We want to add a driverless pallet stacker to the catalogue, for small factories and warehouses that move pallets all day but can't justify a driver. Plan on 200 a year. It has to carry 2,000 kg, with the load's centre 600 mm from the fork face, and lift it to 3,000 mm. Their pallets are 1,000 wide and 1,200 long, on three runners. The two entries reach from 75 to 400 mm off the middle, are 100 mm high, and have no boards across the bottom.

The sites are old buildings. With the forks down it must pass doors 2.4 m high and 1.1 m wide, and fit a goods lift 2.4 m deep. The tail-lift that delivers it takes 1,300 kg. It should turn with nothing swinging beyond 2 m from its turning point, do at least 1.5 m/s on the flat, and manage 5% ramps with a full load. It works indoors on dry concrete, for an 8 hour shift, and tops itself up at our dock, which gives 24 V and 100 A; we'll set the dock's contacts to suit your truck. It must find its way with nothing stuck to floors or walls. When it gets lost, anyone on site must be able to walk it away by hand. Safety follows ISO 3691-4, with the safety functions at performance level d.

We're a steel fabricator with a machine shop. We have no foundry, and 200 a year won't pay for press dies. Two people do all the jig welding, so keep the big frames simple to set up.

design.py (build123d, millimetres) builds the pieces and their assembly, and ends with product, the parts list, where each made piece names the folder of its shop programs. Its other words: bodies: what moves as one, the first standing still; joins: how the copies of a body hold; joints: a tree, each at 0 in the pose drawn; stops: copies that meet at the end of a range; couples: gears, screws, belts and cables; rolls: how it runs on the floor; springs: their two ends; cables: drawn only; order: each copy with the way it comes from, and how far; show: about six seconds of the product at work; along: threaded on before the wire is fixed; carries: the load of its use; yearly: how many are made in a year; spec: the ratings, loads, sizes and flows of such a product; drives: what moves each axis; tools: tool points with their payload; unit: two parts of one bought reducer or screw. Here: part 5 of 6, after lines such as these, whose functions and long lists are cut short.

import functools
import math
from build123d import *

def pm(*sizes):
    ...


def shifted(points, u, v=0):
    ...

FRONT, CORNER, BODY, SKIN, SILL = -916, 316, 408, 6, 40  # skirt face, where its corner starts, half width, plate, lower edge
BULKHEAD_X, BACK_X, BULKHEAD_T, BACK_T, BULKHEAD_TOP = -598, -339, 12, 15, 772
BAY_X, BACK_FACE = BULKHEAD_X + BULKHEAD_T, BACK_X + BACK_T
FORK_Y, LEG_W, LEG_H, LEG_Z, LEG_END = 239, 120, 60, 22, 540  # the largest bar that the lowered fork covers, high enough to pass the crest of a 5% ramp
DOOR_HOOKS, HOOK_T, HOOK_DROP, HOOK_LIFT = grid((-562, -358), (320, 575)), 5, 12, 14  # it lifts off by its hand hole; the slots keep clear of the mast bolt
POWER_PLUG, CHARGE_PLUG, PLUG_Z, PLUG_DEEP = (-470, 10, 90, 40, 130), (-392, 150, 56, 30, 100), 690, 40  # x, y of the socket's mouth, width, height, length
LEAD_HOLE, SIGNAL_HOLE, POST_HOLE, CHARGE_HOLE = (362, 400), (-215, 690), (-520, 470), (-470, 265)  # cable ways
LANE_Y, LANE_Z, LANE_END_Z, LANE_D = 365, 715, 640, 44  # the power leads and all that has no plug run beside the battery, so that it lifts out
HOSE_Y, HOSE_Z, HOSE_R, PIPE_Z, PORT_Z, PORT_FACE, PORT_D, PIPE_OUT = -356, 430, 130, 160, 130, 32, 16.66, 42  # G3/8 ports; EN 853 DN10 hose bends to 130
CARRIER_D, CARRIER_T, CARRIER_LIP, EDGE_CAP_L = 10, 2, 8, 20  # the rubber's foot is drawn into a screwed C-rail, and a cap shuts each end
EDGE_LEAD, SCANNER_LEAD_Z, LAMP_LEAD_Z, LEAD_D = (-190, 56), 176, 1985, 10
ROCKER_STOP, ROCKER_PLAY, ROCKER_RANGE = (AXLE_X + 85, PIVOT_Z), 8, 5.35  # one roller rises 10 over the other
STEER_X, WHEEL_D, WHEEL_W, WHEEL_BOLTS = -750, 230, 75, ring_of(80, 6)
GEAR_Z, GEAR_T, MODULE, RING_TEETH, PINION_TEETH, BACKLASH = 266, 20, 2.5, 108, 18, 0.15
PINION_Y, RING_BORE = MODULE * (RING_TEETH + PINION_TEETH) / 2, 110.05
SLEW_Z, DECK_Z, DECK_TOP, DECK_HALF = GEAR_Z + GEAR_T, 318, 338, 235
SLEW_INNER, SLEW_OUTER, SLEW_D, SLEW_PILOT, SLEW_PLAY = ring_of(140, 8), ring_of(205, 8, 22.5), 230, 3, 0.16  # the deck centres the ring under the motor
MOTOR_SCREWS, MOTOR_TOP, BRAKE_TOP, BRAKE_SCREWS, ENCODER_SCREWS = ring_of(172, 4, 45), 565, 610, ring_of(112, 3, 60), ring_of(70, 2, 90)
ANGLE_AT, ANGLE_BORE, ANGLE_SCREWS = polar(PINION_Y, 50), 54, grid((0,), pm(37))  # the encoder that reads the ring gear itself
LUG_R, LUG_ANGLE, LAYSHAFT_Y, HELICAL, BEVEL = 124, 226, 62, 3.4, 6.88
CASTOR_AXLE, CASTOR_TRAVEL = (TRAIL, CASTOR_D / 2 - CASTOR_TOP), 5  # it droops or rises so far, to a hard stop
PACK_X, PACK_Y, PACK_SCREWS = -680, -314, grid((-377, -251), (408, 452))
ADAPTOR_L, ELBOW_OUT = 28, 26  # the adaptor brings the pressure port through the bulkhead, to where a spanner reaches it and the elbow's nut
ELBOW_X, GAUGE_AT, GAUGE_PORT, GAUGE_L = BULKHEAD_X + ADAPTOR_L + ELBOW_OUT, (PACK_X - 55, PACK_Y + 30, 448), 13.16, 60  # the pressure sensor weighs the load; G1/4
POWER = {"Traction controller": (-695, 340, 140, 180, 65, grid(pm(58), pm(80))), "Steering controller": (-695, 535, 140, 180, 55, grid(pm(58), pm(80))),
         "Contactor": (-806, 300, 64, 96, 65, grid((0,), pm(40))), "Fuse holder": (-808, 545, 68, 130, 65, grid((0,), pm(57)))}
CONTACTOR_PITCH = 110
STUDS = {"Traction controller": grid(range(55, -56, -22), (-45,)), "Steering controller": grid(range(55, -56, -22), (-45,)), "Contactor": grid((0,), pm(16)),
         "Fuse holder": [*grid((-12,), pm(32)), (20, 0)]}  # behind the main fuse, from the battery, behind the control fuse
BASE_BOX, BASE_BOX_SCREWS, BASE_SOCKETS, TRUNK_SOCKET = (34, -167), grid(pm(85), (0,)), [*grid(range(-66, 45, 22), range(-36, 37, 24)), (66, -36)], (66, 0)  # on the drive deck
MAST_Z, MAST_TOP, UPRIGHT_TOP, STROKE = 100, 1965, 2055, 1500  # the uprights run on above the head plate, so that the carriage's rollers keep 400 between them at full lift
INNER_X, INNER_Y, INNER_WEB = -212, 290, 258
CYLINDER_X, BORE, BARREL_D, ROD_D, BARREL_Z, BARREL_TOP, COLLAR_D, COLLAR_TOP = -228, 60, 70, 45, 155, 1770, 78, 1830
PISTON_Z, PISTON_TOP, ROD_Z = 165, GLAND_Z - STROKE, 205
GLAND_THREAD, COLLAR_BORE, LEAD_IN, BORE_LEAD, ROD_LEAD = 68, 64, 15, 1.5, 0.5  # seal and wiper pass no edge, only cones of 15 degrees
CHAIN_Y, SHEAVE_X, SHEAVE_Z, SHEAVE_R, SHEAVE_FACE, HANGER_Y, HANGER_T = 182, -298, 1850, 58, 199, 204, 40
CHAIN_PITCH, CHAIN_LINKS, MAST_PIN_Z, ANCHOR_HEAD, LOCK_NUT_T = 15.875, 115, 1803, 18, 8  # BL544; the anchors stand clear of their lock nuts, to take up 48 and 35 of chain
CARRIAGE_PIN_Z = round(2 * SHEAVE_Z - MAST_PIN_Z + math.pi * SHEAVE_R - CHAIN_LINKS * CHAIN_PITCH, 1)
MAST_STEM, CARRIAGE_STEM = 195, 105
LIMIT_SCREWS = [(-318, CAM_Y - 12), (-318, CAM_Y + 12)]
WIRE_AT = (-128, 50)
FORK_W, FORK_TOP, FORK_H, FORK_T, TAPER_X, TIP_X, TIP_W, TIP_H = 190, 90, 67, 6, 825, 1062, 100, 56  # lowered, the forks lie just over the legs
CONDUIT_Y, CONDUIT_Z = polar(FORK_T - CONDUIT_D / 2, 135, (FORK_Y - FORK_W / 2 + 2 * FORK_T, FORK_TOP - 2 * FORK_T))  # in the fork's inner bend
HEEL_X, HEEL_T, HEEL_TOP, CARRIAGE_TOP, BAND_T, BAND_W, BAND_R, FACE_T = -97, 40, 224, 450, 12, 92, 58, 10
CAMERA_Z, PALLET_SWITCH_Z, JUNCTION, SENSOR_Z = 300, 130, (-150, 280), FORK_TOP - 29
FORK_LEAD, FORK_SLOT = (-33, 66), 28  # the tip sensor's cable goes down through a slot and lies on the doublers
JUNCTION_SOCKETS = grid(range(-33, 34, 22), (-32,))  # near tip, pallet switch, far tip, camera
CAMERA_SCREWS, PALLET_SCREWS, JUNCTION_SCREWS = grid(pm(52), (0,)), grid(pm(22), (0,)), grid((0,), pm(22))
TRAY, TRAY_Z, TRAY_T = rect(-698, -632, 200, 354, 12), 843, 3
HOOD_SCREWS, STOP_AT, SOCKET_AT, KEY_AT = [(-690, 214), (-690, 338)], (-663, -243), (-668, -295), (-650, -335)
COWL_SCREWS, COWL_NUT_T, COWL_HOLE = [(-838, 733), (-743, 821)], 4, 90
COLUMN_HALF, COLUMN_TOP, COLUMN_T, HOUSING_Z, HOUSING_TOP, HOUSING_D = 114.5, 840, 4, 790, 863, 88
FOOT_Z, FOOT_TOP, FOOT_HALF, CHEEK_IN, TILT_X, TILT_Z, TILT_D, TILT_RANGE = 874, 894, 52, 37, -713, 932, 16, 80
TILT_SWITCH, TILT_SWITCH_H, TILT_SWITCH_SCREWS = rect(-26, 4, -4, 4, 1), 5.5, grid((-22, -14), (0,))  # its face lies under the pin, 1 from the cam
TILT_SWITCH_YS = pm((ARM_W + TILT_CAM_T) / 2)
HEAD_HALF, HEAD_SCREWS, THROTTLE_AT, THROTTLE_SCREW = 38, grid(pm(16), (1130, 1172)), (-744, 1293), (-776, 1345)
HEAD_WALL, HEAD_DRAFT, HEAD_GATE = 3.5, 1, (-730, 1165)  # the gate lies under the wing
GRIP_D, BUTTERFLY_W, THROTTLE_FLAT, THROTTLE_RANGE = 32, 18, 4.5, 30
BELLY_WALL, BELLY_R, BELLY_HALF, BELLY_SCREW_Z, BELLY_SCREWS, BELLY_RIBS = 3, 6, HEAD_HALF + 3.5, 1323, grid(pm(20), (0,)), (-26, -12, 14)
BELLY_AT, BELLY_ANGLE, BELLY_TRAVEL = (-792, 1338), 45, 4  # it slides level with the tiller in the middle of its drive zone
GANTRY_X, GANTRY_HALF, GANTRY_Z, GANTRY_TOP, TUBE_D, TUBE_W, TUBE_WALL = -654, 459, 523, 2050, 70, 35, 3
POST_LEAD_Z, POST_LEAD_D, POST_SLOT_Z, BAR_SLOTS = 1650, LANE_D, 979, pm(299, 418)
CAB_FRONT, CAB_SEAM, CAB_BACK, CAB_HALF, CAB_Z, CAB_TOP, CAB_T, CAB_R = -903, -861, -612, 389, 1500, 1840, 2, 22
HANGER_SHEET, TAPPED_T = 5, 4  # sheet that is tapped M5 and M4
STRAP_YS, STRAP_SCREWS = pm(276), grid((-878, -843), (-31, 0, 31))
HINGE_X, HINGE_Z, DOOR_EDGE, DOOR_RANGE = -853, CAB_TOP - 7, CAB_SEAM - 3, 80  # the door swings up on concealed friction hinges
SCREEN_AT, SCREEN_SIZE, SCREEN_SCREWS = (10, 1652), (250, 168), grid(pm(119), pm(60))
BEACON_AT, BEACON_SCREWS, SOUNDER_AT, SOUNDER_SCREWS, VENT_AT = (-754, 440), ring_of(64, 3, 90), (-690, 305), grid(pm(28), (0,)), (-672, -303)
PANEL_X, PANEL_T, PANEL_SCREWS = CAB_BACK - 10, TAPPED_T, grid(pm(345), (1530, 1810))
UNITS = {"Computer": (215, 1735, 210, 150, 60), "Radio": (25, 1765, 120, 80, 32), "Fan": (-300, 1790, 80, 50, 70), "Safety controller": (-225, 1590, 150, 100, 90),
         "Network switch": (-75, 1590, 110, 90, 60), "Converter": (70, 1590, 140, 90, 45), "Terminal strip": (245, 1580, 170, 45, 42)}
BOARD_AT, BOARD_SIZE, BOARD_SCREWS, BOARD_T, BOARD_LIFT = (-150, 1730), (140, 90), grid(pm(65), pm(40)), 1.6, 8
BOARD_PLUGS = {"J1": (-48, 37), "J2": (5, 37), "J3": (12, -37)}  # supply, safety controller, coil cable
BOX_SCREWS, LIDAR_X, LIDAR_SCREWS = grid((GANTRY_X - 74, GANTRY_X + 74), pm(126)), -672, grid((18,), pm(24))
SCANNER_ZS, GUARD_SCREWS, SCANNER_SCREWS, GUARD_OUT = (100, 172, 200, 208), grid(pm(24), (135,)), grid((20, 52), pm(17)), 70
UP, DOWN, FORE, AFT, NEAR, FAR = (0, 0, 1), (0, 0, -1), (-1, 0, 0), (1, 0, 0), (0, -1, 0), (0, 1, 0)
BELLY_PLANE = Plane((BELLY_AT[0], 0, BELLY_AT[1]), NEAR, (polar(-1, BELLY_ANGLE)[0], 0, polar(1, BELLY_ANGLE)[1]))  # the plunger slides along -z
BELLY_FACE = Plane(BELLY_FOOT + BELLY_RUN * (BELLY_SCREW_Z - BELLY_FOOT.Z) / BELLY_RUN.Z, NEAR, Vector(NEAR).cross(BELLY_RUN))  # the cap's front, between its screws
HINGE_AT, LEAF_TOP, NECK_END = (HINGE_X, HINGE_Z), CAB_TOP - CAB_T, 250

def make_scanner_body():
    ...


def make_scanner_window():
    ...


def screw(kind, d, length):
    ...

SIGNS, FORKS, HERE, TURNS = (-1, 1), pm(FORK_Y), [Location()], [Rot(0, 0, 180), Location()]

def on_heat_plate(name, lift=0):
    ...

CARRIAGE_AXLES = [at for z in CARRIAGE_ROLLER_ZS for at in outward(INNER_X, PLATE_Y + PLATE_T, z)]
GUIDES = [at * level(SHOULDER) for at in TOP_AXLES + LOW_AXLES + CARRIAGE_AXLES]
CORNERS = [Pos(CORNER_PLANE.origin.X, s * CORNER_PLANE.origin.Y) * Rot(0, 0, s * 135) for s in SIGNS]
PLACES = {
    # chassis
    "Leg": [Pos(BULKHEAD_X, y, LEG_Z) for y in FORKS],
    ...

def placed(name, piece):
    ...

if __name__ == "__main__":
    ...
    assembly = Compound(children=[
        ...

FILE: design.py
        *placed("Guard screw", screw("ISO7380", 5, 8)),  # Guard screw
        *placed("Scanner body", make_scanner_body()),  # Scanner body
        *placed("Scanner window", make_scanner_window()),  # Scanner window
        *placed("Scanner screw", screw("ISO7380", 4, 10)),  # Scanner screw
    ])

# ---------------------------------------------------------------- the product
S235, S355, C45, DC01, CRMO = "mild steel S235", "structural steel S355", "steel C45", "steel DC01", "alloy steel 42CrMo4"
GREY, DARK, BLUE, BLACK, STEEL, ZINC = "#5c5c5c paint", "#404040 paint", "#4a6de4 paint", "black paint", "steel", "zinc steel"
BLUE_ABS = BLUE.replace("paint", "plastic")
PITCH = {3: 0.5, 4: 0.7, 5: 0.8, 6: 1, 8: 1.25, 10: 1.5, 12: 1.75, 16: 2}

MOTOR, BRAKE = "AC traction motor 24 V 1.5 kW 3300 rpm with sealed bearings", "spring-applied brake 24 V 25 W 23 N m"
GEARBOX, ENCODER = "helical-bevel wheel gearbox 23.4:1 with taper bearings and oil seals", "two-channel safety encoder 1024 lines, hollow shaft"
GEARMOTOR, SLEWING = "steering servo motor 24 V 400 W with planetary reducer 50:1 and absolute encoder", "sealed four-point slewing ring bearing 110 x 230 x 35"
CASTOR, GUIDE, SHEAVE_BEARING = "sprung swivel castor 115 x 55, plate 175 x 140, 500 kg, 10 travel, 80 N/mm, 1 kN at mid travel", "full-complement mast roller bearing 30 x 79.7 x 20, 45 kN", "double-row ball bearing 3306-2RS"
CONTACTS, SWING_SENSOR, THROTTLE = "charging contact block 24 V 100 A", "hollow-shaft angle sensor 24 V, CAN", "tiller switch unit 24 V: self-centring throttle, sprung belly switch plunger, inputs for raise, lower and horn, CAN"
DOME_LIDAR, SCANNER, FLOOR_LAMP = "3D dome lidar 24 V 7 W", "2D safety laser scanner 24 V 3 W", "LED floor warning lamp 24 V 10 W"
BEACON, TOUCH_SCREEN, FRICTION_HINGE = "LED beacon 24 V 2 W", "touch screen 10 inch 24 V 8 W", "concealed torque hinge 7 N m, 80 degrees"
ANGLE_ENCODER = "two-channel absolute slewing-ring encoder PL d with 18-tooth measuring gear, 24 V, CANopen Safety"


def made(material, finish=GREY, **more):
    return {"material": material, "finish": finish, **more}


def std(name, **more):
    return {"bought": name, **more}


def bought(name, grams, finish, material="steel", **more):
    return {"bought": name, "grams": grams, "finish": finish, "material": material, **more}


def thread(d, start, end, pitch=None, male=False):
    return {"male": male, "d": d, "pitch": pitch or PITCH[d], "from": list(start), "to": list(end)}


def tapped(points, d, start, end, pitch=None):
    return [thread(d, (*p, start), (*p, end), pitch) for p in points]


def male(d, pitch, start, end):
    return thread(d, (0, 0, start), (0, 0, end), pitch, True)


PANEL_THREAD = [male(22, 1, 0, -14)]
# Screws are class 10.9 and go in with medium threadlocker, which is not listed among the joins
PIECES = {
    "Leg": made(S355),
    "Leg cheek": made(S355),
    "Cross block": made(S355),
    "Outrigger": made(S355),
    "Front bulkhead": made(S235, BLUE),
    "Rear bulkhead": made(S355, BLUE),
    "Battery floor": made(S235, BLUE),
    "Near side": made(S235, BLUE),
    "Far side": made(S235, BLUE),
    "Front skirt": made(S235, BLUE),
    "Castor shelf": made(S235, BLUE),
    "Post pad": made(S235, BLUE),
    "Bumper lug": made(S235, BLUE),
    "Saddle": made(S355),
    "Lead grommet": bought("open grommet 60", 25, "black rubber", "rubber EPDM"),
    "Signal grommet": bought("open grommet 40", 10, "black rubber", "rubber EPDM"),
    "Trunk grommet": bought("open grommet 44 x 12", 10, "black rubber", "rubber EPDM"),
    "Back grommet": bought("open grommet 44 x 15", 12, "black rubber", "rubber EPDM"),
    "Small grommet": bought("open grommet 10 x 6", 1, "black rubber", "rubber EPDM"),
    "Wall grommet": bought("open grommet 44 x 6", 8, "black rubber", "rubber EPDM"),
    "Battery door": made(S235, BLUE),
    "Door hook": made(S235, BLUE),
    "Battery": bought("LiFePO4 traction battery 24 V 210 Ah with management board, protection and thermistors", 90000, BLACK),
    "Battery screw": std("ISO4762 M8x16"),
    "Battery plug": bought("keyed battery plug DIN 43589 320 A with handle", 750, "red plastic", "PA6"),
    "Charge plug": bought("keyed charging plug 120 A with handle", 250, "black plastic", "PA6"),
    "Charge block": bought(CONTACTS, 900, "black plastic", "PA6"),
    "Plus contact": bought(CONTACTS, 100, "copper", "copper"),
    "Minus contact": bought(CONTACTS, 100, "copper", "copper"),
    "Charge block screw": std("ISO4762 M5x16"),
    "Bumper plate": made(S235),
    "Bumper rail": made(S235),
    "Bumper gusset": made(S235),
    "Edge carrier": bought("aluminium C-rail 30 x 10 for the safety edge, bent and drilled to order", 650, GREY, "aluminium 6061-T6"),
    "Carrier screw": std("ISO7380 M4x6"),
    "Safety edge": bought("pressure-sensitive safety edge 30 x 20 with T-foot, 8k2 end resistor", 1100, "#585858 rubber", "rubber EPDM"),
    "Edge cap": bought("end cap for the safety edge, with M4 insert", 15, "#585858 plastic", "PA6", threads=tapped([(0, 0)], 4, CARRIER_T, CARRIER_T + 10)),
    "Edge cap screw": std("ISO4762 M4x12"),
    "Bumper screw": std("ISO7380 M6x16"),
    "Rocker": made(S355),
    "Rocker bush": bought("wrapped dry bearing bush ISO 3547 22 x 25 x 12", 10, "bronze"),
    "Rocker screw": std("ISO4026 M6x20"),
    "Roller axle": made(C45, STEEL),
    "Load roller": bought("polyurethane load roller 80 x 70, 47 bore", 950, "#ff7a14 plastic"),
    "Roller bearing inner": std("BEARING 6204"),
    "Roller bearing outer": std("BEARING 6204"),
    "Roller shim": bought("DIN 988 set 20 x 28: support washer 2 and two shims 0.2", 6, STEEL),
    "Rocker pivot": made(C45, STEEL),
    "Pivot shim": bought("DIN 988 set 22 x 32: support washers 2 and shims 0.5, 7 to 12 in all", 33, STEEL),
    "Pivot circlip": bought("circlip DIN 471 22", 2, "blackened steel", "spring steel", flexible=True),
    "Rocker stop": std("ISO4026 M12x35"),
    "Castor top": bought(CASTOR, 2800, ZINC),
    "Castor fork": bought(CASTOR, 1600, ZINC),
    "Castor axle": bought(CASTOR, 550, ZINC),
    "Castor spring": bought(CASTOR, 90, "blackened steel", "spring steel"),
    "Castor wheel": bought(CASTOR, 1900, "#ff7a14 plastic"),
    "Castor shim": made(S235, ZINC),
    "Castor screw": std("ISO4762 M10x25"),
    "Drive deck": made(S355),
    "Drive back": made(S355),
    "Drive gusset": made(S355),
    "Drive bolt": std("ISO4762 M12x25"),
    "Gearbox case": bought(GEARBOX, 17000, BLACK, "cast iron", threads=tapped(SLEW_INNER, 8, GEAR_Z, 251)),
    "Gearbox input": bought(GEARBOX, 280, STEEL),
    "Gearbox layshaft": bought(GEARBOX, 700, STEEL),
    "Gearbox output": bought(GEARBOX, 3500, STEEL, threads=tapped(WHEEL_BOLTS, 10, 5, 21)),
    "Drive wheel": bought("polyurethane drive wheel 230 x 75", 7500, "#ff7a14 plastic"),
    "Wheel bolt": std("ISO4762 M10x25"),
    "Ring gear": made(CRMO, STEEL),
    "Steering lug": std("ISO4762 M8x16"),
    "Slewing inner": bought(SLEWING, 3000, STEEL),
    "Slewing outer": bought(SLEWING, 4200, STEEL, threads=tapped(SLEW_OUTER, 8, 35, 10)),
    "Slewing inner screw": std("ISO4762 M8x55"),
    "Slewing outer screw": std("ISO4762 M8x35"),
    "Steering stop": bought("hardened dowel pin ISO 8734 12 m6 x 50", 44, STEEL),
    "Steering switch": bought("inductive limit switch M12 24 V", 30, "nickel", threads=[male(12, 1, 0, -42)]),
    "Switch nut": bought("sensor lock nut M12 x 1", 4, "nickel", threads=tapped([(0, 0)], 12, 0, 6, 1)),
    "Motor stator": bought(MOTOR, 15500, BLACK, threads=tapped(BRAKE_SCREWS, 6, MOTOR_TOP, MOTOR_TOP - 16)),
    "Motor rotor": bought(MOTOR, 6500, STEEL),
    "Motor screw": std("ISO4762 M8x25"),
    "Brake body": bought(BRAKE, 3100, ZINC, threads=tapped(ENCODER_SCREWS, 4, 45, 33)),
    "Brake disc": bought(BRAKE, 350, STEEL),
    "Brake screw": std("ISO4762 M6x55"),
    "Encoder body": bought(ENCODER, 220, "aluminium", "aluminium 6061-T6"),
    "Encoder disc": bought(ENCODER, 40, STEEL),
    "Encoder screw": std("ISO4762 M4x12"),
    "Steering motor": bought(GEARMOTOR, 5200, BLACK),
    "Steering shaft": bought(GEARMOTOR, 450, STEEL, threads=tapped([(0, 0)], 6, GEAR_Z - 1.5, GEAR_Z + 16)),
    "Pinion": made("case-hardening steel 16MnCr5", STEEL),
    "Pinion washer": bought("shaft end washer 6.6 x 28 x 3", 14, ZINC),
    "Pinion screw": std("ISO4762 M6x16"),
    "Steering motor screw": std("ISO4762 M8x25"),
    "Angle encoder": bought(ANGLE_ENCODER, 420, "aluminium", "aluminium 6061-T6"),
    "Angle gear": bought(ANGLE_ENCODER, 230, STEEL),
    "Angle encoder screw": std("ISO4762 M5x16"),
    "Base box": bought("field junction box with 25 keyed M12 sockets and a 40-pole trunk socket, 24 V", 950, "black plastic", "PA6"),
    "Base box screw": std("ISO4762 M5x16"),
    "Pump pack": bought("hydraulic power pack 24 V 3 kW, 185 bar relief, check and proportional lowering valves, 7 l tank", 30500, BLACK,
                        threads=[thread(PORT_D, (BULKHEAD_X, HOSE_Y, HOSE_Z), (BULKHEAD_X - 14, HOSE_Y, HOSE_Z), 1.337), thread(GAUGE_PORT, GAUGE_AT, (GAUGE_AT[0] + 14, *GAUGE_AT[1:]), 1.337)]),
    "Pump pack screw": std("ISO4762 M8x20"),
    "Pressure sensor": bought("two-channel pressure sensor 250 bar, G1/4 with seal, PL d, 24 V, CANopen Safety", 90, STEEL, threads=[male(GAUGE_PORT, 1.337, 0, -12)]),
    "Port adaptor": bought("hexagon extension adaptor G3/8 male to G3/8 female with seal", 75, ZINC, threads=[male(PORT_D, 1.337, 0, -12), *tapped([(0, 0)], PORT_D, ADAPTOR_L, ADAPTOR_L - 14, 1.337)]),
    "Port elbow": bought("adjustable stud elbow G3/8 to 12L with seal", 110, ZINC, threads=[male(PORT_D, 1.337, 0, -12)]),
    "Bulkhead elbow": bought("bulkhead elbow 12L, M18 x 1.5", 140, ZINC, threads=[male(18, 1.5, 0, -BACK_T - 20)]),
    "Bulkhead nut": bought("bulkhead lock nut M18 x 1.5", 12, ZINC, threads=tapped([(0, 0)], 18, 0, 6, 1.5)),
    "Heat plate": made("aluminium 5052-H32", "aluminium"),
    "Heat plate screw": std("ISO4762 M8x16"),
    "Traction controller": bought("combi controller 24 V: AC traction 250 A, DC pump 250 A, low-side brake and valve drivers, CAN", 2100, "black plastic"),
    "Steering controller": bought("steering servo controller 24 V 70 A, CAN", 1300, "black plastic"),
    "Contactor": bought("DC contactor 24 V 350 A with mirror contact, 12 W coil", 850, "black plastic"),
    "Fuse holder": bought("fuse holder with 300 A main and 15 A control fuses on a common input stud", 350, "black plastic"),
    "Power screw": std("ISO4762 M5x12"),
    "Near upright": bought("hot-rolled J mast section 112 x 55 x 35 in 25MnV, cut and drilled to order, left hand", 34400, GREY, S355),
    "Far upright": bought("hot-rolled J mast section 112 x 55 x 35 in 25MnV, cut and drilled to order, right hand", 34400, GREY, S355),
    "Top tie": made(S355),
    "Tie packer": made(S355),
    "Low tie": made(S355),
    "Near ear": made(S235),
    "Far ear": made(S235),
    "Mast lug": made(S355),
    "Trunnion pad": made(S355),
    "Trunnion": made(S355),
    "Saddle cap": made(S355),
    "Cap washer": std("ISO7089 M12"),
    "Cap bolt": std("ISO4762 M12x50"),
    "Mast bolt": std("ISO4762 M16x45"),
    "Axle block": made(S355),
    "Top axle": made(S355, STEEL),
    "Clamp washer": made(S235),
    "Axle screw": std("ISO4762 M12x25"),
    "Guide roller inner": bought(GUIDE, 130, STEEL),
    "Guide roller outer": bought(GUIDE, 500, "blackened steel"),
    "Thrust pad": made("phosphor bronze", "bronze"),
    "Trough": made(DC01),
    "Trough screw": std("ISO7380 M5x12"),
    "Limit switch": bought("inductive lift limit switch 24 V, 8 mm range", 90, "black plastic", "PA6", threads=tapped(LIMIT_SCREWS, 5, 0, 14)),
    "Limit switch screw": std("ISO4762 M5x40"),
    "Wire encoder": bought("two-channel absolute draw-wire encoder 3500 mm, PL d, 24 V, CANopen Safety", 800, "aluminium", "aluminium 6061-T6"),
    "Wire encoder screw": std("ISO4762 M6x20"),
    "Mast anchor": bought("adjustable leaf chain anchor M16 x 195 for BL544", 390, "blackened steel", threads=[male(16, 2, 0, -MAST_STEM)]),
    "Anchor sleeve": made(S235),
    "Anchor nut": std("ISO4032 M16", finish="blackened steel"),
    "Anchor lock nut": std("ISO4035 M16", finish="blackened steel"),
    "Barrel": bought("honed cylinder tube 60 H8 x 70, E355, cut to length, with 15 degree seal lead-in and a 68 x 45 spigot turned true to the bore", 12870, GREY, S355),
    "Cylinder foot": made(S355),
    "Cylinder collar": made(S355, threads=tapped([(0, 0)], GLAND_THREAD, COLLAR_TOP, BARREL_TOP + 24, 2)),
    "Gland": made("ductile iron", "blackened steel", threads=[male(GLAND_THREAD, 2, BARREL_TOP + 26, COLLAR_TOP - 6)]),
    "Rod bush": bought("wrapped bearing bush ISO 3547 45 x 50 x 40, POM-lined with grease pockets, greased", 100, "bronze"),
    "Wiper": bought("rod wiper 45 x 53 x 7", 8, "black rubber", "rubber NBR"),
    "Piston": made("ductile iron", STEEL),
    "Piston seal": bought("polyurethane piston U-cup seal 60 x 50 x 8, 400 bar", 8, "black rubber", "TPU"),
    "Guide ring": bought("split piston guide ring 60 x 57 x 12", 7, "brown plastic", "PTFE", flexible=True),
    "Piston rod": made("hardened shaft steel", "chrome"),
    "Piston screw": std("ISO4026 M8x6"),
    "Rod socket": made(S355),
    "Rod screw": std("ISO4026 M8x16"),
    "Socket screw": std("ISO4762 M8x50"),
    "Foot screw": std("ISO4762 M12x60"),
    "Cylinder stay": made(S355),
    "Stay screw": std("ISO4762 M10x30"),
    "Burst valve": bought("hose burst valve with elbow G3/8", 180, ZINC, threads=[male(PORT_D, 1.337, 2, -12)]),
    "Port seal": bought("bonded seal G3/8, steel with NBR lip", 3, ZINC),
    "Inner upright": bought("hot-rolled I mast section 112 x 55 in 25MnV, cut to length, with run-in ramps", 39300, GREY, S355),
    "Head plate": made(S355),
    "Mast strap": made(S235),
    "Foot tie": made(S355),
    "Switch cam": made(S235),
    "Low axle": made(S355, STEEL),
    "Sheave hanger": made(S355),
    "Sheave axle": made(S355, STEEL),
    "Sheave": made(C45, "blackened steel"),
    "Sheave bearing inner": bought(SHEAVE_BEARING, 170, STEEL),
    "Sheave bearing outer": bought(SHEAVE_BEARING, 360, STEEL),
    "Sheave circlip": bought("circlip DIN 472 72", 19, "blackened steel", "spring steel", flexible=True),
    "Heel beam": made(S355),
    "Fork": made(S355),
    "Fork doubler": made(S355),
    "Heel doubler": made(S355),
    "Fork conduit": made(S235),
    "Fork grommet": bought("oval open grommet 28 x 10 x 6", 1, "black rubber", "rubber EPDM"),
    "Fork tip": made(S355),
    "Fork nose": made(S355),
    "Tip sensor": bought("photoelectric fork tip sensor M18 24 V", 45, "white plastic", "ABS", threads=[male(18, 1, 0, -7)]),
    "Face plate": made(S355),
    "Carriage band": made(S235),
    "Roller plate": made(S355),
    "Carriage beam": made(S355),
    "Carriage axle": made(S355, STEEL),
    "Chain lug": made(S355),
    "Wire tab": made(S235),
    "Carriage anchor": bought("adjustable leaf chain anchor M16 x 105 for BL544", 250, "blackened steel", threads=[male(16, 2, 0, -CARRIAGE_STEM)]),
    "Camera": bought("3D pallet camera 24 V, Ethernet", 260, "black plastic", "aluminium 6061-T6", threads=tapped(CAMERA_SCREWS, 4, 0, -10)),
    "Pallet switch": bought("photoelectric pallet switch 24 V", 60, "black plastic", "ABS", threads=tapped(PALLET_SCREWS, 4, 0, -10)),
    "Junction box": bought("sensor junction box with five keyed M12 sockets, Ethernet passed through", 210, "black plastic", "PA6", threads=tapped(JUNCTION_SCREWS, 4, 0, -10)),
    "Face screw": std("ISO10642 M4x16"),
    "Near hood bracket": made(S235, ZINC),
    "Far hood bracket": made(S235, ZINC),
    "Hood bracket screw": std("ISO4762 M6x16"),
    "Hood": made("ABS", BLUE_ABS),
    "Vent tray": made("ABS", BLUE_ABS),
    "Switch tray": made("ABS", BLUE_ABS),
    "Inset": made("ABS", "#2e2e2e plastic"),
    "Switch plate": made(DC01),
    "Hood screw": std("ISO7380 M5x10"),
    "Stop button": bought("emergency stop button 22 mm, two break contacts", 90, "#e8120c plastic", "PA6", threads=PANEL_THREAD),
    "Key switch": bought("key switch 22 mm 24 V 20 A", 70, "chrome", threads=PANEL_THREAD),
    "Panel socket": bought("USB panel socket 22 mm", 25, "#404040 plastic", "PA6", threads=PANEL_THREAD),
    "Selector": bought("selector switch 22 mm 24 V", 55, "chrome", threads=PANEL_THREAD),
    "Push button": bought("reset push button 22 mm 24 V", 50, "white plastic", "PA6", threads=PANEL_THREAD),
    "Door socket": bought("flanged USB panel socket 22 mm", 25, "#404040 plastic", "PA6", threads=PANEL_THREAD),
    "Door key switch": bought("key selector switch 22 mm 24 V", 60, "chrome", threads=PANEL_THREAD),
    "Service socket": bought("capped RJ45 panel socket 22 mm", 30, "#585858 plastic", "PA6", threads=PANEL_THREAD),
    "Panel nut": bought("panel nut M22 x 1", 5, "nickel", threads=tapped([(0, 0)], 22, 0, 5, 1)),
    "Cowl": made("ABS", BLUE_ABS),
    "Cowl nut": bought("round weld nut M5 with pilot", 4, GREY, threads=tapped([(0, 0)], 5, -COLUMN_T, COWL_NUT_T)),
    "Cowl screw": std("ISO7380 M5x12"),
    "Lid": made("ABS", BLUE_ABS),
    "Near lid bracket": made(S235, ZINC),
    "Far lid bracket": made(S235, ZINC),
    "Lid bracket screw": std("ISO4762 M6x16"),
    "Lid washer": bought("large washer ISO 7093 M6", 3, ZINC),
    "Lid screw": bought("flat knurled thumb screw DIN 653 M6 x 12", 20, ZINC, threads=[male(6, 1, 0, -12)]),
    "Column": made(S235),
    "Column web": made(S235),
    "Column back": made(S235),
    "Column bolt": std("ISO4762 M10x20"),
    "Spindle housing": made(S355),
    "Spindle bearing inner": std("BEARING 6205"),
    "Spindle bearing outer": std("BEARING 6205"),
    "Spindle": made(CRMO, STEEL),
    "Swing collar": made(C45, STEEL),
    "Collar screw": std("ISO4026 M6x10"),
    "Swing pin": bought("hardened dowel pin ISO 8734 8 m6 x 16", 6, STEEL),
    "Swing post": bought("steel spacer 4.3 x 8 x 24", 7, ZINC),
    "Swing sensor": bought(SWING_SENSOR, 90, "black plastic", "PA6"),
    "Swing rotor": bought(SWING_SENSOR, 20, STEEL),
    "Swing sensor screw": std("ISO4762 M4x50"),
    "Tiller foot": made(S235, DARK),
    "Tiller foot screw": std("ISO7380 M6x30"),
    "Tiller cheek": made(S235, DARK),
    "Tiller rim": made(S235, DARK),
    "Tilt switch": bought("flat inductive switch 30 x 8 x 5.5, 2.5 mm range, 24 V, normally open", 6, "black plastic", "PA6"),
    "Tilt switch screw": std("ISO7380 M3x10"),
    "Tilt stop": bought("hardened dowel pin ISO 8734 8 m6 x 100", 39, "blackened steel"),
    "Tilt pin": made(C45, STEEL),
    "Tilt cap": made("aluminium 6061-T6", DARK),
    "Tiller spring": bought("torsion spring 4.5 x 31, 9 coils, 83 N mm a degree, 45 degrees preload", 120, "blackened steel", "spring steel"),
    "Spring arbor": bought("nylon spacer sleeve 16.1 x 24 x 49", 14, "black plastic", "PA6"),
    "Tiller arm": made(S235, DARK),
    "Tilt cam": made(S235, DARK),
    "Tilt bush": made("phosphor bronze", "bronze"),
    "Tilt shim": bought("DIN 988 shim set 16 x 22, 0.1 to 1.2", 1, STEEL),
    "Near head": made("PA6-GF30", "#404040 plastic"),
    "Far head": made("PA6-GF30", "#404040 plastic"),
    "Near loop": made("PA12", "#404040 plastic"),
    "Far loop": made("PA12", "#404040 plastic"),
    "Loop insert": bought("heat-set insert M6 x 12.7", 3, "brass", "brass C360", threads=tapped([(0, 0)], 6, 0, 12.7)),
    "Loop washer": bought("large washer ISO 7093 M6", 3, ZINC),
    "Loop screw": std("ISO7380 M6x16"),
    "Head screw": std("ISO7380 M4x8"),
    "Throttle": bought(THROTTLE, 160, "black plastic", "PA6", threads=[thread(4, (THROTTLE_SCREW[0], s * (HEAD_HALF - HEAD_WALL), THROTTLE_SCREW[1]), (THROTTLE_SCREW[0], s * 20, THROTTLE_SCREW[1])) for s in SIGNS]),
    "Throttle shaft": bought(THROTTLE, 100, STEEL),
    "Throttle screw": std("ISO7380 M4x16"),
    "Belly button": bought(THROTTLE, 30, "black plastic", "PA6", threads=[thread(4, *(BELLY_FACE.from_local_coords((*p, -BELLY_WALL - deep)) for deep in (0, 10))) for p in BELLY_SCREWS]),
    "Belly cap": made("PA12", "#404040 plastic"),
    "Belly screw": std("ISO7380 M4x12"),
    "Butterfly": bought("butterfly throttle lever, 12 bore with flat", 15, "#404040 plastic", "PA6", threads=[thread(4, (24, 0, BUTTERFLY_W / 2), (THROTTLE_FLAT, 0, BUTTERFLY_W / 2))]),
    "Butterfly screw": std("ISO4026 M4x16"),
    "Tiller button": bought("sealed push button 12 mm 24 V", 5, "#404040 plastic", "PA6"),
    "Post": made(S235),
    "Top bar": made(S235),
    "Low bar": made(S235),
    "Post foot": made(S235),
    "Post washer": std("ISO7089 M10"),
    "Post bolt": std("ISO7380 M10x20"),
    "Cabinet hanger": made(S235),
    "Lidar box": made(S235),
    "Lidar box wall": made(S235),
    "Lidar plate": made(S235),
    "Lidar plate screw": std("ISO7380 M4x8"),
    "Lidar base": bought(DOME_LIDAR, 220, "aluminium", "aluminium 6061-T6", threads=tapped(LIDAR_SCREWS, 3, 0, 8)),
    "Lidar dome": bought(DOME_LIDAR, 45, "#10248c plastic", "PC"),
    "Lidar screw": std("ISO4762 M3x8"),
    "Lamp bracket": made(S235),
    "Lamp grommet": bought("open grommet 10 x 7", 1, "black rubber", "rubber EPDM"),
    "Lamp bracket screw": std("ISO7380 M4x8"),
    "Lamp": bought(FLOOR_LAMP, 280, "#303030 plastic", "aluminium 6061-T6", threads=[thread(6, (0, s * 52, 0), (0, s * 40, 0)) for s in SIGNS]),
    "Lamp lens": bought(FLOOR_LAMP, 10, "#a02424 plastic", "PC"),
    "Lamp screw": std("ISO7380 M6x12"),
    "Cabinet shell": made(DC01),
    "Cabinet side": made(DC01),
    "Cabinet screw": std("ISO7380 M5x8"),
    "Cabinet door": made(DC01),
    "Door cap": made(DC01),
    "Door tab": made(S235),
    "Door hinge": bought(FRICTION_HINGE, 70, ZINC, threads=tapped(STRAP_SCREWS[3:], 4, LEAF_TOP, LEAF_TOP - TAPPED_T)),
    "Door leaf": bought(FRICTION_HINGE, 110, ZINC, threads=tapped(STRAP_SCREWS[:3], 4, LEAF_TOP, LEAF_TOP - TAPPED_T)),
    "Strap screw": std("ISO7380 M4x6"),
    "Door screw": std("ISO7380 M4x6"),
    "Side grommet": bought("membrane grommet 22", 4, "#484848 rubber", "rubber EPDM"),
    "Beacon plate": made(S235),
    "Beacon base": bought(BEACON, 110, "#d8d8d8 plastic", "PC"),
    "Beacon lens": bought(BEACON, 30, "#12d412 plastic", "PC"),
    "Beacon screw": std("ISO7380 M4x10"),
    "Sounder": bought("voice sounder 24 V 3 W", 90, "#a8a8a8 plastic", "ABS", threads=tapped(SOUNDER_SCREWS, 4, 0, 10)),
    "Sounder screw": std("ISO4762 M4x10"),
    "Post grommet": bought("open grommet 44 x 7", 8, "black rubber", "rubber EPDM"),
    "Antenna": bought("flush dual-band Wi-Fi antenna M12", 12, "#484848 plastic", "ABS", threads=[male(12, 1, 0, -12)]),
    "Antenna nut": std("ISO4035 M12x1"),
    "Screen": bought(TOUCH_SCREEN, 900, "#585858 plastic", "ABS", threads=tapped(SCREEN_SCREWS, 4, 0, 5)),
    "Screen glass": bought(TOUCH_SCREEN, 90, "#e4e4e4 plastic", "glass"),
    "Screen screw": std("ISO4762 M4x6"),
    "Panel standoff": std("STANDOFF M5x10"),
    "Panel": made(S235, ZINC),
    "Panel screw": std("ISO4762 M5x10"),
    "Computer": bought("fanless navigation computer 24 V 40 W", 1900, "aluminium", "aluminium 6061-T6"),
    "Radio": bought("dual-band Wi-Fi client 24 V 5 W", 300, "black plastic", "ABS"),
    "Fan": bought("blower fan 24 V 2 W on a foot", 90, "black plastic", "PA6"),
    "Safety controller": bought("safety controller PL d 24 V 8 W with encoder, sensor and CANopen Safety inputs and two relay outputs", 550, "yellow plastic", "PA6"),
    "Network switch": bought("Ethernet switch, 8 ports, 24 V 4 W", 400, "#3058a0 plastic", "aluminium 6061-T6"),
    "Converter": bought("isolated converter 24 V to 24 V 200 W", 600, "aluminium", "aluminium 6061-T6"),
    "Terminal strip": bought("fused terminal strip on 35 mm rail", 350, "#a8a8a8 plastic", "PA6"),
    "Unit screw": std("ISO4762 M4x8"),
    "Board standoff": std("STANDOFF M3x12"),
    "Stop board": made("FR4", "green plastic"),
    "Board screw": std("ISO4762 M3x8"),
    "Scanner grommet": bought("open grommet 14 x 6", 2, "black rubber", "rubber EPDM"),
    "Scanner bracket": made(S235),
    "Scanner visor": made(S235),
    "Scanner hoop": made(S235),
    "Guard screw": std("ISO7380 M5x8"),
    "Scanner body": bought(SCANNER, 130, "#6a8cff plastic", "PC", threads=tapped(SCANNER_SCREWS, 4, 197, 188)),
    "Scanner window": bought(SCANNER, 40, "black plastic", "PC"),
    "Scanner screw": std("ISO7380 M4x10"),
}
for name, piece in PIECES.items():
    if "bought" not in piece:
        piece["folder"] = name.lower().replace(" ", "_")


def some(name, *numbers):
    return [f"{name}-{n}" for n in numbers]


def each(*names):
    return [f"{name}-{n + 1}" for name in names for n in range(len(PLACES[name]))]


def share(name, n, count):
    """The n-th run of count copies."""
    return each(name)[(n - 1) * count:n * count]


def copies(what):
    return what if isinstance(what, list) else each(what) if what in PLACES else [what]


def joined(kind, *pairs):
    """Joins each copy of the longer list to its share of the shorter."""
    out = []
    for a, b in pairs:
        a, b = sorted((copies(a), copies(b)), key=len, reverse=True)
        out += [[copy, b[k * len(b) // len(a)], kind] for k, copy in enumerate(a)]
    return out


BODIES = {
    "frame": [],
    **{f"rocker {n}": [*share("Rocker", n, 2), *share("Rocker bush", n, 2), *share("Rocker screw", n, 4), *share("Roller axle", n, 2), *share("Roller bearing inner", n, 4), *share("Roller shim", n, 4)] for n in range(1, 3)},
    **{f"load roller {n}": [*share("Load roller", n, 1), *share("Roller bearing outer", n, 2)] for n in range(1, 5)},
    **{f"castor {n}": [*share("Castor fork", n, 1), *share("Castor spring", n, 2)] for n in range(1, 3)},
    **{f"castor axle {n}": [*share("Castor axle", n, 1)] for n in range(1, 3)},
    **{f"castor wheel {n}": [*share("Castor wheel", n, 1)] for n in range(1, 3)},
    "steer": [*each("Gearbox case", "Ring gear", "Steering lug", "Slewing inner", "Slewing inner screw")],
    "rotor": [*each("Gearbox input", "Motor rotor", "Brake disc", "Encoder disc")],
    "layshaft": [*each("Gearbox layshaft")],
    "wheel": [*each("Gearbox output", "Drive wheel", "Wheel bolt")],
    "pinion": [*each("Steering shaft", "Pinion", "Pinion washer", "Pinion screw")],
    "angle gear": [*each("Angle gear")],
    "inner mast": [*each("Axle screw", "Piston", "Piston seal", "Guide ring", "Piston rod", "Piston screw", "Rod socket", "Rod screw", "Socket screw", "Inner upright", "Head plate",
        "Mast strap", "Foot tie", "Switch cam", "Low axle", "Sheave hanger", "Sheave axle", "Sheave bearing inner"), *some("Axle block", 3, 4), *some("Clamp washer", 1, 2),
        *some("Guide roller inner", 3, 4), *some("Thrust pad", 3, 4)],
    "carriage": [*each("Heel beam", "Fork", "Fork doubler", "Heel doubler", "Fork conduit", "Fork grommet", "Fork tip", "Fork nose", "Tip sensor", "Face plate", "Carriage band", "Roller plate",
        "Carriage beam", "Carriage axle", "Chain lug", "Wire tab", "Carriage anchor", "Camera", "Pallet switch", "Junction box", "Face screw"), *each("Guide roller inner")[4:],
        *each("Thrust pad")[4:], *some("Anchor nut", 5, 6, 7, 8), *some("Anchor lock nut", 3, 4)],
    **{f"guide roller {n}": [*share("Guide roller outer", n, 1)] for n in range(1, len(GUIDES) + 1)},
    **{f"sheave {n}": [*share("Sheave", n, 1), *share("Sheave bearing outer", n, 1), *share("Sheave circlip", n, 1)] for n in range(1, 3)},
    "turret": [*each("Spindle bearing inner", "Spindle", "Swing collar", "Collar screw", "Swing pin", "Swing rotor", "Tiller foot", "Tiller foot screw", "Tiller cheek", "Tiller rim",
        "Tilt switch", "Tilt switch screw", "Tilt stop", "Tilt pin", "Tilt shim", "Tilt cap", "Tiller spring", "Spring arbor")],
    "tiller": [*each("Tiller arm", "Tilt cam", "Tilt bush", "Near head", "Far head", "Near loop", "Far loop", "Loop insert", "Loop washer", "Loop screw", "Head screw", "Throttle", "Throttle screw",
        "Tiller button")],
    "throttle": [*each("Throttle shaft", "Butterfly", "Butterfly screw")],
    "belly button": [*each("Belly button", "Belly cap", "Belly screw")],
    "door": [*each("Cabinet door", "Door cap", "Door tab", "Door leaf", "Screen", "Screen glass", "Screen screw", "Selector", "Push button", "Door socket", "Door key switch"), *some("Panel nut", 4, 5, 6, 7),
        *share("Strap screw", 1, 6)],
    **{f"door screw {n}": [f"Door screw-{n}"] for n in range(1, 5)},
    "battery door": [*each("Battery door", "Door hook")],
}
SIDES, UPRIGHTS, TOP_BLOCKS, LOW_BLOCKS = ["Near side-1", "Far side-1"], ["Near upright-1", "Far upright-1"], *(share("Axle block", n, 2) for n in (1, 2))
EARS, HEADS, HOOD_BRACKETS = ["Near ear-1", "Far ear-1"], ["Near head-1", "Far head-1"], ["Near hood bracket-1", "Far hood bracket-1"]
JOINS = [
    # MAG fillet welds; the mast frames are welded in a jig, and no seam lies on a roller track
    *joined("weld", ("Leg cheek", "Leg"), ("Leg", "Cross block"), ("Outrigger", "Leg"), ("Leg", "Front bulkhead"), ("Leg", "Rear bulkhead"), ("Battery floor", "Front bulkhead"),
            ("Battery floor", "Rear bulkhead"), (SIDES, "Front bulkhead"), (SIDES, "Rear bulkhead"), (SIDES, "Front skirt"), (SIDES, "Outrigger"), ("Castor shelf", SIDES),
            ("Castor shelf", "Front bulkhead"), ("Post pad", SIDES), ("Bumper lug", SIDES[::-1]), ("Saddle", "Outrigger"), ("Bumper rail", "Bumper plate"),
            ("Bumper gusset", "Bumper plate"), ("Door hook", "Battery door")),
    *joined("weld", ("Drive deck", "Drive back"), ("Drive gusset", "Drive deck"), ("Drive gusset", "Drive back"), ("Column", "Column back"), ("Spindle housing", "Column"), ("Cowl nut", "Column"),
            ("Column web", "Column"), ("Column web", "Column back"), ("Spindle housing", "Column web"), ("Tiller cheek", "Tiller foot"), ("Tiller rim", "Tiller foot"), ("Tilt cam", "Tiller arm")),
    *joined("weld", (UPRIGHTS, "Top tie"), (UPRIGHTS, "Tie packer"), ("Tie packer", "Low tie"), (EARS, UPRIGHTS), (EARS, "Top tie"), ("Mast lug", UPRIGHTS), (TOP_BLOCKS, UPRIGHTS), ("Top axle", TOP_BLOCKS), ("Top axle", UPRIGHTS),
            ("Trunnion pad", UPRIGHTS), ("Trunnion", "Trunnion pad"), ("Barrel", "Cylinder foot"), ("Barrel", "Cylinder collar")),
    *joined("weld", ("Inner upright", "Head plate"), ("Inner upright", "Mast strap-1"), ("Inner upright", "Mast strap-2"), ("Inner upright", "Foot tie"), ("Switch cam", "Inner upright-1"), (LOW_BLOCKS, "Inner upright"),
            ("Low axle", LOW_BLOCKS), ("Sheave hanger", "Head plate"), ("Sheave hanger", "Inner upright"), ("Sheave axle", "Sheave hanger")),
    *joined("weld", ("Fork", "Heel beam"), ("Fork doubler", "Fork"), ("Fork doubler", "Heel beam"), ("Heel doubler", "Fork doubler"), ("Heel doubler", "Heel beam"),
            ("Fork tip", "Fork"), ("Fork nose", "Fork tip"), ("Fork", "Face plate"), ("Carriage band", "Face plate"),
            ("Carriage band", "Heel beam"), ("Roller plate", "Heel beam"), ("Roller plate", "Face plate"), ("Roller plate", "Fork"), ("Roller plate", "Carriage beam"),
            *[(share("Carriage axle", n, 2), "Roller plate") for n in (1, 2, 3)], ("Chain lug", "Roller plate"), ("Wire tab", "Heel beam"), ("Fork conduit", "Fork")),
    *joined("weld", ("Post", "Top bar"), ("Post", "Low bar"), ("Post foot", "Post"), ("Cabinet hanger", "Post"), ("Lidar box", "Top bar"), ("Lidar box wall", "Lidar box"), ("Cabinet side", "Cabinet shell"),
            ("Beacon plate", "Cabinet shell"), ("Door cap", "Cabinet door"), ("Door tab", "Cabinet door"), ("Scanner visor", "Scanner bracket"), ("Scanner hoop", "Scanner bracket")),
    *joined("press", ("Roller bearing outer", "Load roller"), ("Roller bearing inner", "Roller axle"), ("Rocker bush", "Rocker"), ("Steering stop", "Drive deck"),
            ("Guide roller inner", each("Top axle", "Low axle", "Carriage axle")), ("Thrust pad", each("Top axle", "Low axle", "Carriage axle")), ("Sheave bearing outer", "Sheave"),
            ("Sheave bearing inner", "Sheave axle"), ("Rod bush", "Gland"), ("Wiper", "Gland"), ("Spindle bearing outer", "Spindle housing"), ("Spindle bearing inner", "Spindle"), ("Swing pin", "Spindle"),
            ("Tilt pin", "Tiller cheek"), ("Tilt stop-1", "Tiller cheek"), ("Tilt stop-2", "Tiller cheek"), ("Tilt bush", "Tiller arm"), ("Panel standoff", "Cabinet shell"), ("Board standoff", "Panel")),
    *joined("press", (each("Battery plug", "Charge plug"), "Battery"), ("Encoder disc", "Motor rotor"), (each("Plus contact", "Minus contact"), "Charge block")),
    *joined("stake", ("Loop insert", ["Near loop-1", "Far loop-1"])),
    *joined("snap", ("Pivot circlip", "Rocker pivot"), ("Sheave circlip", "Sheave")),
    *joined("glue", (each("Vent tray", "Switch tray", "Inset"), "Hood"), ("Screen glass", "Screen")),  # adhesive on ABS, foam tape under the glass
    *joined("glue", ("Tiller button", ["Near loop-1", "Far loop-1", "Throttle-1"])),  # bedded in sealant
    *joined("glue", ("Swing rotor", "Spindle"), ("Tilt cap", "Tilt pin")),  # retaining compound
    *joined("glue", ("Lamp lens", "Lamp"), ("Beacon lens", "Beacon base"), ("Lidar dome", "Lidar base"), ("Scanner window", "Scanner body")),  # sealed by their makers
]


def hinge(name, on, moves, at, axis, **more):
    return {"name": name, "type": "hinge", "on": on, "moves": moves, "at": list(at), "axis": list(axis), **more}


def slide(name, on, moves, at, axis, travel, **more):
    return {**hinge(name, on, moves, at, axis, range=travel, **more), "type": "slide"}


def centres(name):
    return enumerate((at.position for at in PLACES[name]), 1)


GUIDE_HOSTS, UNSCREWED = ["frame"] * 2 + ["inner mast"] * 2 + ["carriage"] * len(CARRIAGE_AXLES), 10 * 360
JOINTS = [
    hinge("steering", "frame", "steer", (STEER_X, 0, SLEW_Z + 16), UP, range=[-90, 90]),
    hinge("travel", "steer", "wheel", (STEER_X, 0, WHEEL_D / 2), FAR),
    hinge("layshaft", "steer", "layshaft", (STEER_X, LAYSHAFT_Y, 210), UP),
    hinge("motor", "frame", "rotor", (STEER_X, 0, 450), UP),
    hinge("pinion", "frame", "pinion", (STEER_X, PINION_Y, DECK_TOP), UP),
    hinge("angle gear", "frame", "angle gear", (STEER_X + ANGLE_AT[0], ANGLE_AT[1], DECK_TOP), UP),
    slide("lift", "frame", "inner mast", (CYLINDER_X, 0, PISTON_TOP), UP, [0, STROKE]),
    slide("forks", "inner mast", "carriage", (INNER_X, 0, 265), UP, [0, STROKE]),
    *[hinge(f"sheave {n}", "inner mast", f"sheave {n}", at, FAR) for n, at in centres("Sheave")],
    *[hinge(f"guide roller {n}", GUIDE_HOSTS[n - 1], f"guide roller {n}", at, FAR) for n, at in centres("Guide roller outer")],
    *[hinge(f"rocker {n}", "frame", f"rocker {n}", at, FAR, range=pm(ROCKER_RANGE), holds_by="load") for n, at in centres("Rocker pivot")],
    *[hinge(f"load roller {n}", f"rocker {(n + 1) // 2}", f"load roller {n}", at, FAR) for n, at in centres("Load roller")],
    *[hinge(f"castor {n}", "frame", f"castor {n}", at, UP) for n, at in centres("Castor fork")],
    *[slide(f"castor spring {n}", f"castor {n}", f"castor axle {n}", at, UP, pm(CASTOR_TRAVEL), holds_by="load") for n, at in centres("Castor wheel")],
    *[hinge(f"castor wheel {n}", f"castor axle {n}", f"castor wheel {n}", at, FAR) for n, at in centres("Castor wheel")],
    hinge("tiller swing", "frame", "turret", (STEER_X, 0, HOUSING_TOP), UP, range=[-90, 90]),
    hinge("tiller tilt", "turret", "tiller", (TILT_X, 0, TILT_Z), NEAR, range=[0, TILT_RANGE]),
    hinge("throttle", "tiller", "throttle", (THROTTLE_AT[0], 0, THROTTLE_AT[1]), FAR, range=pm(THROTTLE_RANGE), holds_by="hand"),
    slide("belly button", "tiller", "belly button", BELLY_PLANE.origin, -BELLY_PLANE.z_dir, [0, BELLY_TRAVEL], holds_by="hand"),
    *[{**hinge(f"door screw {n}", "door", f"door screw {n}", at.position, at.z_axis.direction, range=[0, UNSCREWED]), "type": "screw", "pitch": PITCH[4], "comes_out": True}
      for n, at in enumerate(PLACES["Door screw"], 1)],
    hinge("door", "frame", "door", (HINGE_X, 0, HINGE_Z), FAR, range=[0, DOOR_RANGE], holds_by=["Door leaf-1", "Door hinge-1"], after={f"door screw {n}": UNSCREWED for n in range(1, 5)}),
    slide("battery door", "frame", "battery door", PLACES["Door hook"][0].position, UP, [0, HOOK_LIFT], lifts_off=True, comes_out=True),
]

# Supply rails
#   Power, 24 V 300 A, 70 mm2: battery, 320 A plug, 300 A main fuse, two 350 A contactors in series, traction controller, back to the battery.
#     The pump runs only while the truck stands or creeps, so the rail carries 255 A when driving and steering and 270 A when lifting. Lid off by its thumb screws, the plug isolates the truck.
#   Steering, 24 V 40 A, 50 mm2 so that the main fuse guards it: from the traction controller's supply studs to the steering controller.
#   Cabinet, 24 V 15 A, 2 x 2.5 mm2: the control fuse's own stud, key switch on the hood, up the far post, terminal strip, converter, and back to the traction controller's minus stud.
#     With that key off the cabinet is dead, the stop relays and both contactors are open, and the brake is on.
#   Logic, 24 V 8 A, its 0 V tied to battery minus at the strip: converter, fused terminal strip, cabinet units, and by its own 2 x 2.5 mm2 cable to the base box.
#   Charging, 24 V 100 A, 2 x 25 mm2: side contacts, charging plug, the battery's management board, which keeps them dead until docked.
# From the base box four cables climb the far post: logic supply, 18-pair signal trunk to the safety controller, 12-core coil cable to the stop board, Ethernet to the network switch.
# Drivers and inputs
#   Traction motor (220 A peak): traction controller, three phase leads. Pump motor (190 A): its pump output, two 50 mm2 leads.
#   Steering motor and its encoder (35 A peak): steering controller, one hybrid cable.
#   Contactor coils (0.5 A each): the first on the stop board's channel A, the second on channel B; their mirror contacts lie in its feedback loop. Coil cable.
#   Brake (1 A) and lowering valve (1.2 A): plus through one contact of each channel in series, minus through the traction controller's own driver for each. Coil cable.
#     So the controller works them one by one, and either channel takes their supply away. The brake and contactor coils are clamped at 33 V and drop at once.
#   Stop button (two channels), safety edge, two scanners, motor encoder, steering switches, lift limit switch: safety controller, signal trunk.
#   Two tilt switches at the tiller's hinge, one for each channel, on one plug: safety controller, signal trunk. Under hand control the brake is off only while both see their cams.
#   Draw-wire encoder, angle encoder and pressure sensor: safety controller, CANopen Safety in the signal trunk. By them it limits speed above 600 of lift, turns the scanners' fields,
#     and refuses more than 2000 kg (163 bar), at 600 from the face, at any height up to 3000.
#   Reset button, mode selector and the door's key switch: safety controller, over the door's hinges. A stop stays latched until the reset button is pressed.
#   The safety controller's two outputs pull the stop board's channels, and it reads back the feedback loop and the brake's supply.
#   Throttle, belly button, raise, lower and horn buttons, swing sensor, battery and both motor controllers: CAN in the signal trunk, handed on to the computer by Ethernet.
#   Tip sensors and pallet switch: carriage junction box, hybrid fork cable over the near sheave, base box, signal trunk. Camera: the same way, then Ethernet.
#   Lidar: network switch, up the near post. Screen and door USB socket: computer. The hood's USB socket only charges, from the base box.
#   Floor lamp, beacon, sounder (also the horn) and fan: fused outputs of the terminal strip.
# Plugs take crimp contacts and go on after their cables are threaded. They, the lugs and the ties that hold the cables are left undrawn
def cable(d, *way, finish="black rubber"):
    """Corners of a cable's way, each on the body last named; they are bent to 3.5 d, or to a fourth figure."""
    body, corners, through = "frame", [], []
    for item in way:
        if isinstance(item, str):
            body = item
        else:
            corners.append((body, Vector(item[:3]), item[3] if len(item) > 3 else 3.5 * d))
    for k, (body, p, radius) in enumerate(corners):
        into = (p - corners[k - 1][1] if k else corners[1][1] - p).normalized()
        away = (corners[k + 1][1] - p).normalized() if k + 1 < len(corners) else into
        reach = radius * math.tan(math.radians(into.get_angle(away)) / 2)
        for at, run in [(p - into * reach, into), (p + away * reach, away)][:1 + (reach > 0.5)]:
            if not through or (at - Vector(through[-1][1])).length > 0.5:
                through.append([body, [round(c, 2) for c in at], [round(c, 4) for c in run]])
    return {"d": d, "finish": finish, "through": through}


def over_sheave(y):
    return ["inner mast", *[(SHEAVE_X + x, y, SHEAVE_Z + SHEAVE_R, SHEAVE_R) for x in pm(SHEAVE_R)], "carriage"]


def from_base_box(d, socket, rise, *way):
    x, y = shifted([*BASE_SOCKETS, TRUNK_SOCKET], *BASE_BOX)[socket]
    return cable(d, (STEER_X + x, y, DECK_TOP + 62), (STEER_X + x, y, rise), *way)


def to_mast(d, socket, u, v, *way):
    """Along the near side of the battery bay and round behind it; u and v set it off from the others."""
    y, z, low = -LANE_Y + u, LANE_Z + v, LANE_END_Z + v
    return from_base_box(d, socket, z, (-660 + u, y, z), (-540, y, z), (-400, y, low), (MAST_LANE - u, y, low), *way)


def across_body(u, v):
    """Behind the drive motor and over the power leads to the far side; u and v set it off from the others."""
    return [(-636 + u, -90, 600 + v), (-636 + u, 160 - v, 600 + v), (-636 + u, 160 - v, LANE_Z + v), (-636 + u, LANE_Y - u, LANE_Z + v)]


def up_far_post(u, v, end):
    """Through the front bulkhead, down beside the battery, out of the wall and up the post to a place in the cabinet."""
    y, x, low, post, high = LANE_Y - u, POST_HOLE[0] + v, POST_HOLE[1] - u, GANTRY_HALF - TUBE_W / 2 + v, POST_LEAD_Z + v
    return [(x, y, LANE_Z + v), (x, y, low), (x, post, low), (GANTRY_X - u, post, low), (GANTRY_X - u, post, high), (GANTRY_X - u, 330 + u, high), (LANE_X - u, 330 + u, high), (LANE_X - u, *end[1:]), end]


def trunk(d, socket, u, v, end):
    return from_base_box(d, socket, 600 + v, *across_body(u, v), *up_far_post(u, v, end))


def over_hinge(d, start, y, end):
    """From the back of the door up to the hinge line, and down again in a loop that lets the door open."""
    x, top, low = CAB_SEAM + 26, HINGE_Z - 22, min(end[2], 1660)
    return cable(d, "door", start, (x, *start[1:]), (x, y, top), (LANE_X, y, top), "frame", (LANE_X, y, low - 8 * d), (LANE_X, *end[1:]), end)


def up_near_post(start, n, z):
    x = GANTRY_X + 4 * n
    return [start, (LANE_X, *start[1:]), (LANE_X, -345, POST_LEAD_Z), (x, -345, POST_LEAD_Z), (x, -POST_LANE, POST_LEAD_Z), (x, -POST_LANE, z), (x, 0, z)]


def port(name, dy=0, dz=0):
    y, z, _, _, depth = UNITS[name]
    return PANEL_X - PANEL_T - depth, y + dy, z + dz


def plug(name):
    u, v = BOARD_PLUGS[name]
    return PANEL_X - PANEL_T - BOARD_LIFT - BOARD_T, BOARD_AT[0] - u, BOARD_AT[1] + v


def link(d, a, b):
    """Across the cabinet, then up or down."""
    square = min(abs(a[1] - b[1]), abs(a[2] - b[2])) > 7 * d
    return cable(d, a, (LANE_X, *a[1:]), *[(LANE_X, b[1], a[2])] * square, (LANE_X, *b[1:]), b)


def stud(name, n, lift=0, d=10):
    """The end of a cable of this diameter on the n-th stud of a power unit."""
    return tuple((on_heat_plate(name, lift) * Pos(*STUDS[name][n], POWER[name][4] + d / 2)).position)


def risen(point, z):
    return [point, (*point[:2], z)]


def from_battery(s):
    """From a pole of the plug out over the battery's far end, down beside it, and through the bulkhead."""
    x, (y, z) = POWER_PLUG[0] + 20 * s, LEAD_HOLE
    return [(x, PLUG_BACK[0], PLUG_Z), (x, y, PLUG_Z), (x, y, z - 11 * s), (-645, y, z - 11 * s)]


def to_tilt_switch(s, x, y):
    """From their common plug up the spindle, x and y off its middle, and back along the tiller's foot."""
    (u, v), lane, under, over = shifted(BASE_SOCKETS, *BASE_BOX)[-1], TILT_SWITCH_YS[s > 0], 673, FOOT_TOP + 13
    return cable(3, *risen((STEER_X + u + 2 * s, v, DECK_TOP + 62), under), (-690 + 4 * s, y, under), (STEER_X + x, y, under), (STEER_X + x, y, 770),
                 "turret", (STEER_X + x, y, over), (STEER_X - 8, s * 21, over), (STEER_X - 4, lane, FOOT_TOP + 5), (TILT_X + TILT_SWITCH[0][0], lane, FOOT_TOP + 3))


def to_scanner(s):
    return [tuple((CORNERS[s] * Pos(x, 0, SCANNER_LEAD_Z)).position) for x in (-40, 13)]


def from_junction(d, socket, low, *way):
    y, z = shifted(JUNCTION_SOCKETS, *JUNCTION)[socket]
    return cable(d, "carriage", (-25, y, z - 12), (-25, y, low), *way)


def to_tip(s, top):
    lead, y, z = s * (FORK_Y - FORK_LEAD[1]), s * (FORK_Y - 81.5), FORK_TOP - 9.2
    down, low = FORK_LEAD[0] - FORK_SLOT / 2 + 4.5, z - 0.5
    return [(down, lead, top), (down, lead, low), (-10, lead, low), (70, y, z), (395, y, z),
            *[(x, s * CONDUIT_Y, CONDUIT_Z) for x in (420, 800)], (900, s * FORK_Y, SENSOR_Z), (TIP_X - 60, s * FORK_Y, SENSOR_Z)]


LANE_X, MAST_LANE, POST_LANE, RED, TRACTION, STRIP, SAFETY = -775, BACK_FACE + 20, GANTRY_HALF - 12, "red rubber", "Traction controller", "Terminal strip", "Safety controller"
PLUG_BACK, KEY_Z, PIPE_X = [y - PLUG_DEEP + length for _, y, _, _, length in (POWER_PLUG, CHARGE_PLUG)], TRAY_Z - 32, CYLINDER_X - PORT_FACE - PIPE_OUT
CABLES = [
    # two BL544 leaf chains without their links
    *[cable(15, (SHEAVE_X - SHEAVE_R, y, MAST_PIN_Z + 11), *over_sheave(y), (SHEAVE_X + SHEAVE_R, y, CARRIAGE_PIN_Z + 11), finish="blackened steel") for y in pm(CHAIN_Y)],
    # the lift hose, the 12 x 1.5 steel pipe that goes on to the burst valve, and the draw wire
    cable(17, (ELBOW_X, HOSE_Y, HOSE_Z - 26), (ELBOW_X, HOSE_Y, PIPE_Z, HOSE_R), (BACK_X - 20, HOSE_Y, PIPE_Z)),
    cable(12, (PIPE_X, HOSE_Y + 26, PIPE_Z), (PIPE_X, -200, PIPE_Z), (PIPE_X, -120, PORT_Z), (PIPE_X, -26, PORT_Z), finish=ZINC),
    cable(1, (*WIRE_AT, 118), "carriage", (*WIRE_AT, HEEL_TOP - 6), finish="steel"),
    # power
    cable(16, *from_battery(-1), (-770, LEAD_HOLE[0], stud("Fuse holder", 1)[2]), stud("Fuse holder", 1, d=16), finish=RED),
    cable(16, stud("Fuse holder", 0, d=16), stud("Contactor", 1, CONTACTOR_PITCH, 16), finish=RED),
    cable(16, stud("Contactor", 0, CONTACTOR_PITCH, 16), stud("Contactor", 1, d=16), finish=RED),
    cable(16, stud("Contactor", 0, d=16), stud(TRACTION, 0, d=16), finish=RED),
    cable(16, *from_battery(1), (-695, LEAD_HOLE[0], 310), stud(TRACTION, 1, d=16)),
    cable(12, *risen(stud(TRACTION, 0, d=12), 662), (-750, -230, 662), (PACK_X - 23, PACK_Y + 5, 660), finish=RED),
    cable(12, *risen(stud(TRACTION, 2, d=12), 662), (-706, -225, 662), (PACK_X + 17, PACK_Y + 5, 660)),
    *[cable(10, *risen(stud(TRACTION, 3 + n), 674), (x, 195, 674), (x, 195, 522), (x, 40, 522), finish="orange rubber") for n, x in enumerate((-675, -665, -655))],
    *[cable(12, stud(TRACTION, n, d=12), *risen(stud(TRACTION, n, d=12), 410)[1:], stud("Steering controller", n, d=12), finish=finish) for n, finish in enumerate((RED, "black rubber"))],
    cable(9, *risen(stud("Steering controller", 3), 648), (STEER_X - 18, PINION_Y, 648), (STEER_X - 18, PINION_Y, DECK_TOP + 235), finish="orange rubber"),
    # control feed: fuse to key switch, key switch to cabinet, and its return
    cable(4, *risen(stud("Fuse holder", 2, d=4), 645), (-828, -250, 645), (-740, -320, 700), *risen((KEY_AT[0] - 4, KEY_AT[1], KEY_Z), 750)[::-1], finish=RED),
    cable(4, *risen((KEY_AT[0] + 4, KEY_AT[1], KEY_Z), 735), (-632, -245, 735), (-632, -245, 595), *across_body(-7, -5), *up_far_post(-7, -5, port(STRIP, 45)), finish=RED),
    cable(4, stud(TRACTION, 1, d=4), (-728, 345, 340), (-728, 345, 640), (-690, LANE_Y - 7, LANE_Z - 5), *up_far_post(7, -5, port(STRIP, 32))),
    *[cable(10, (CHARGE_HOLE[0] + x, BODY + 6, CHARGE_HOLE[1]), (CHARGE_HOLE[0] + x, LANE_Y, CHARGE_HOLE[1]), (CHARGE_PLUG[0] + 1.5 * x, LANE_Y, 330 - x),
            (CHARGE_PLUG[0] + 1.5 * x, LANE_Y, PLUG_Z), (CHARGE_PLUG[0] + 1.5 * x, PLUG_BACK[1], PLUG_Z), finish=finish)
      for x, finish in ((-7, RED), (7, "black rubber"))],
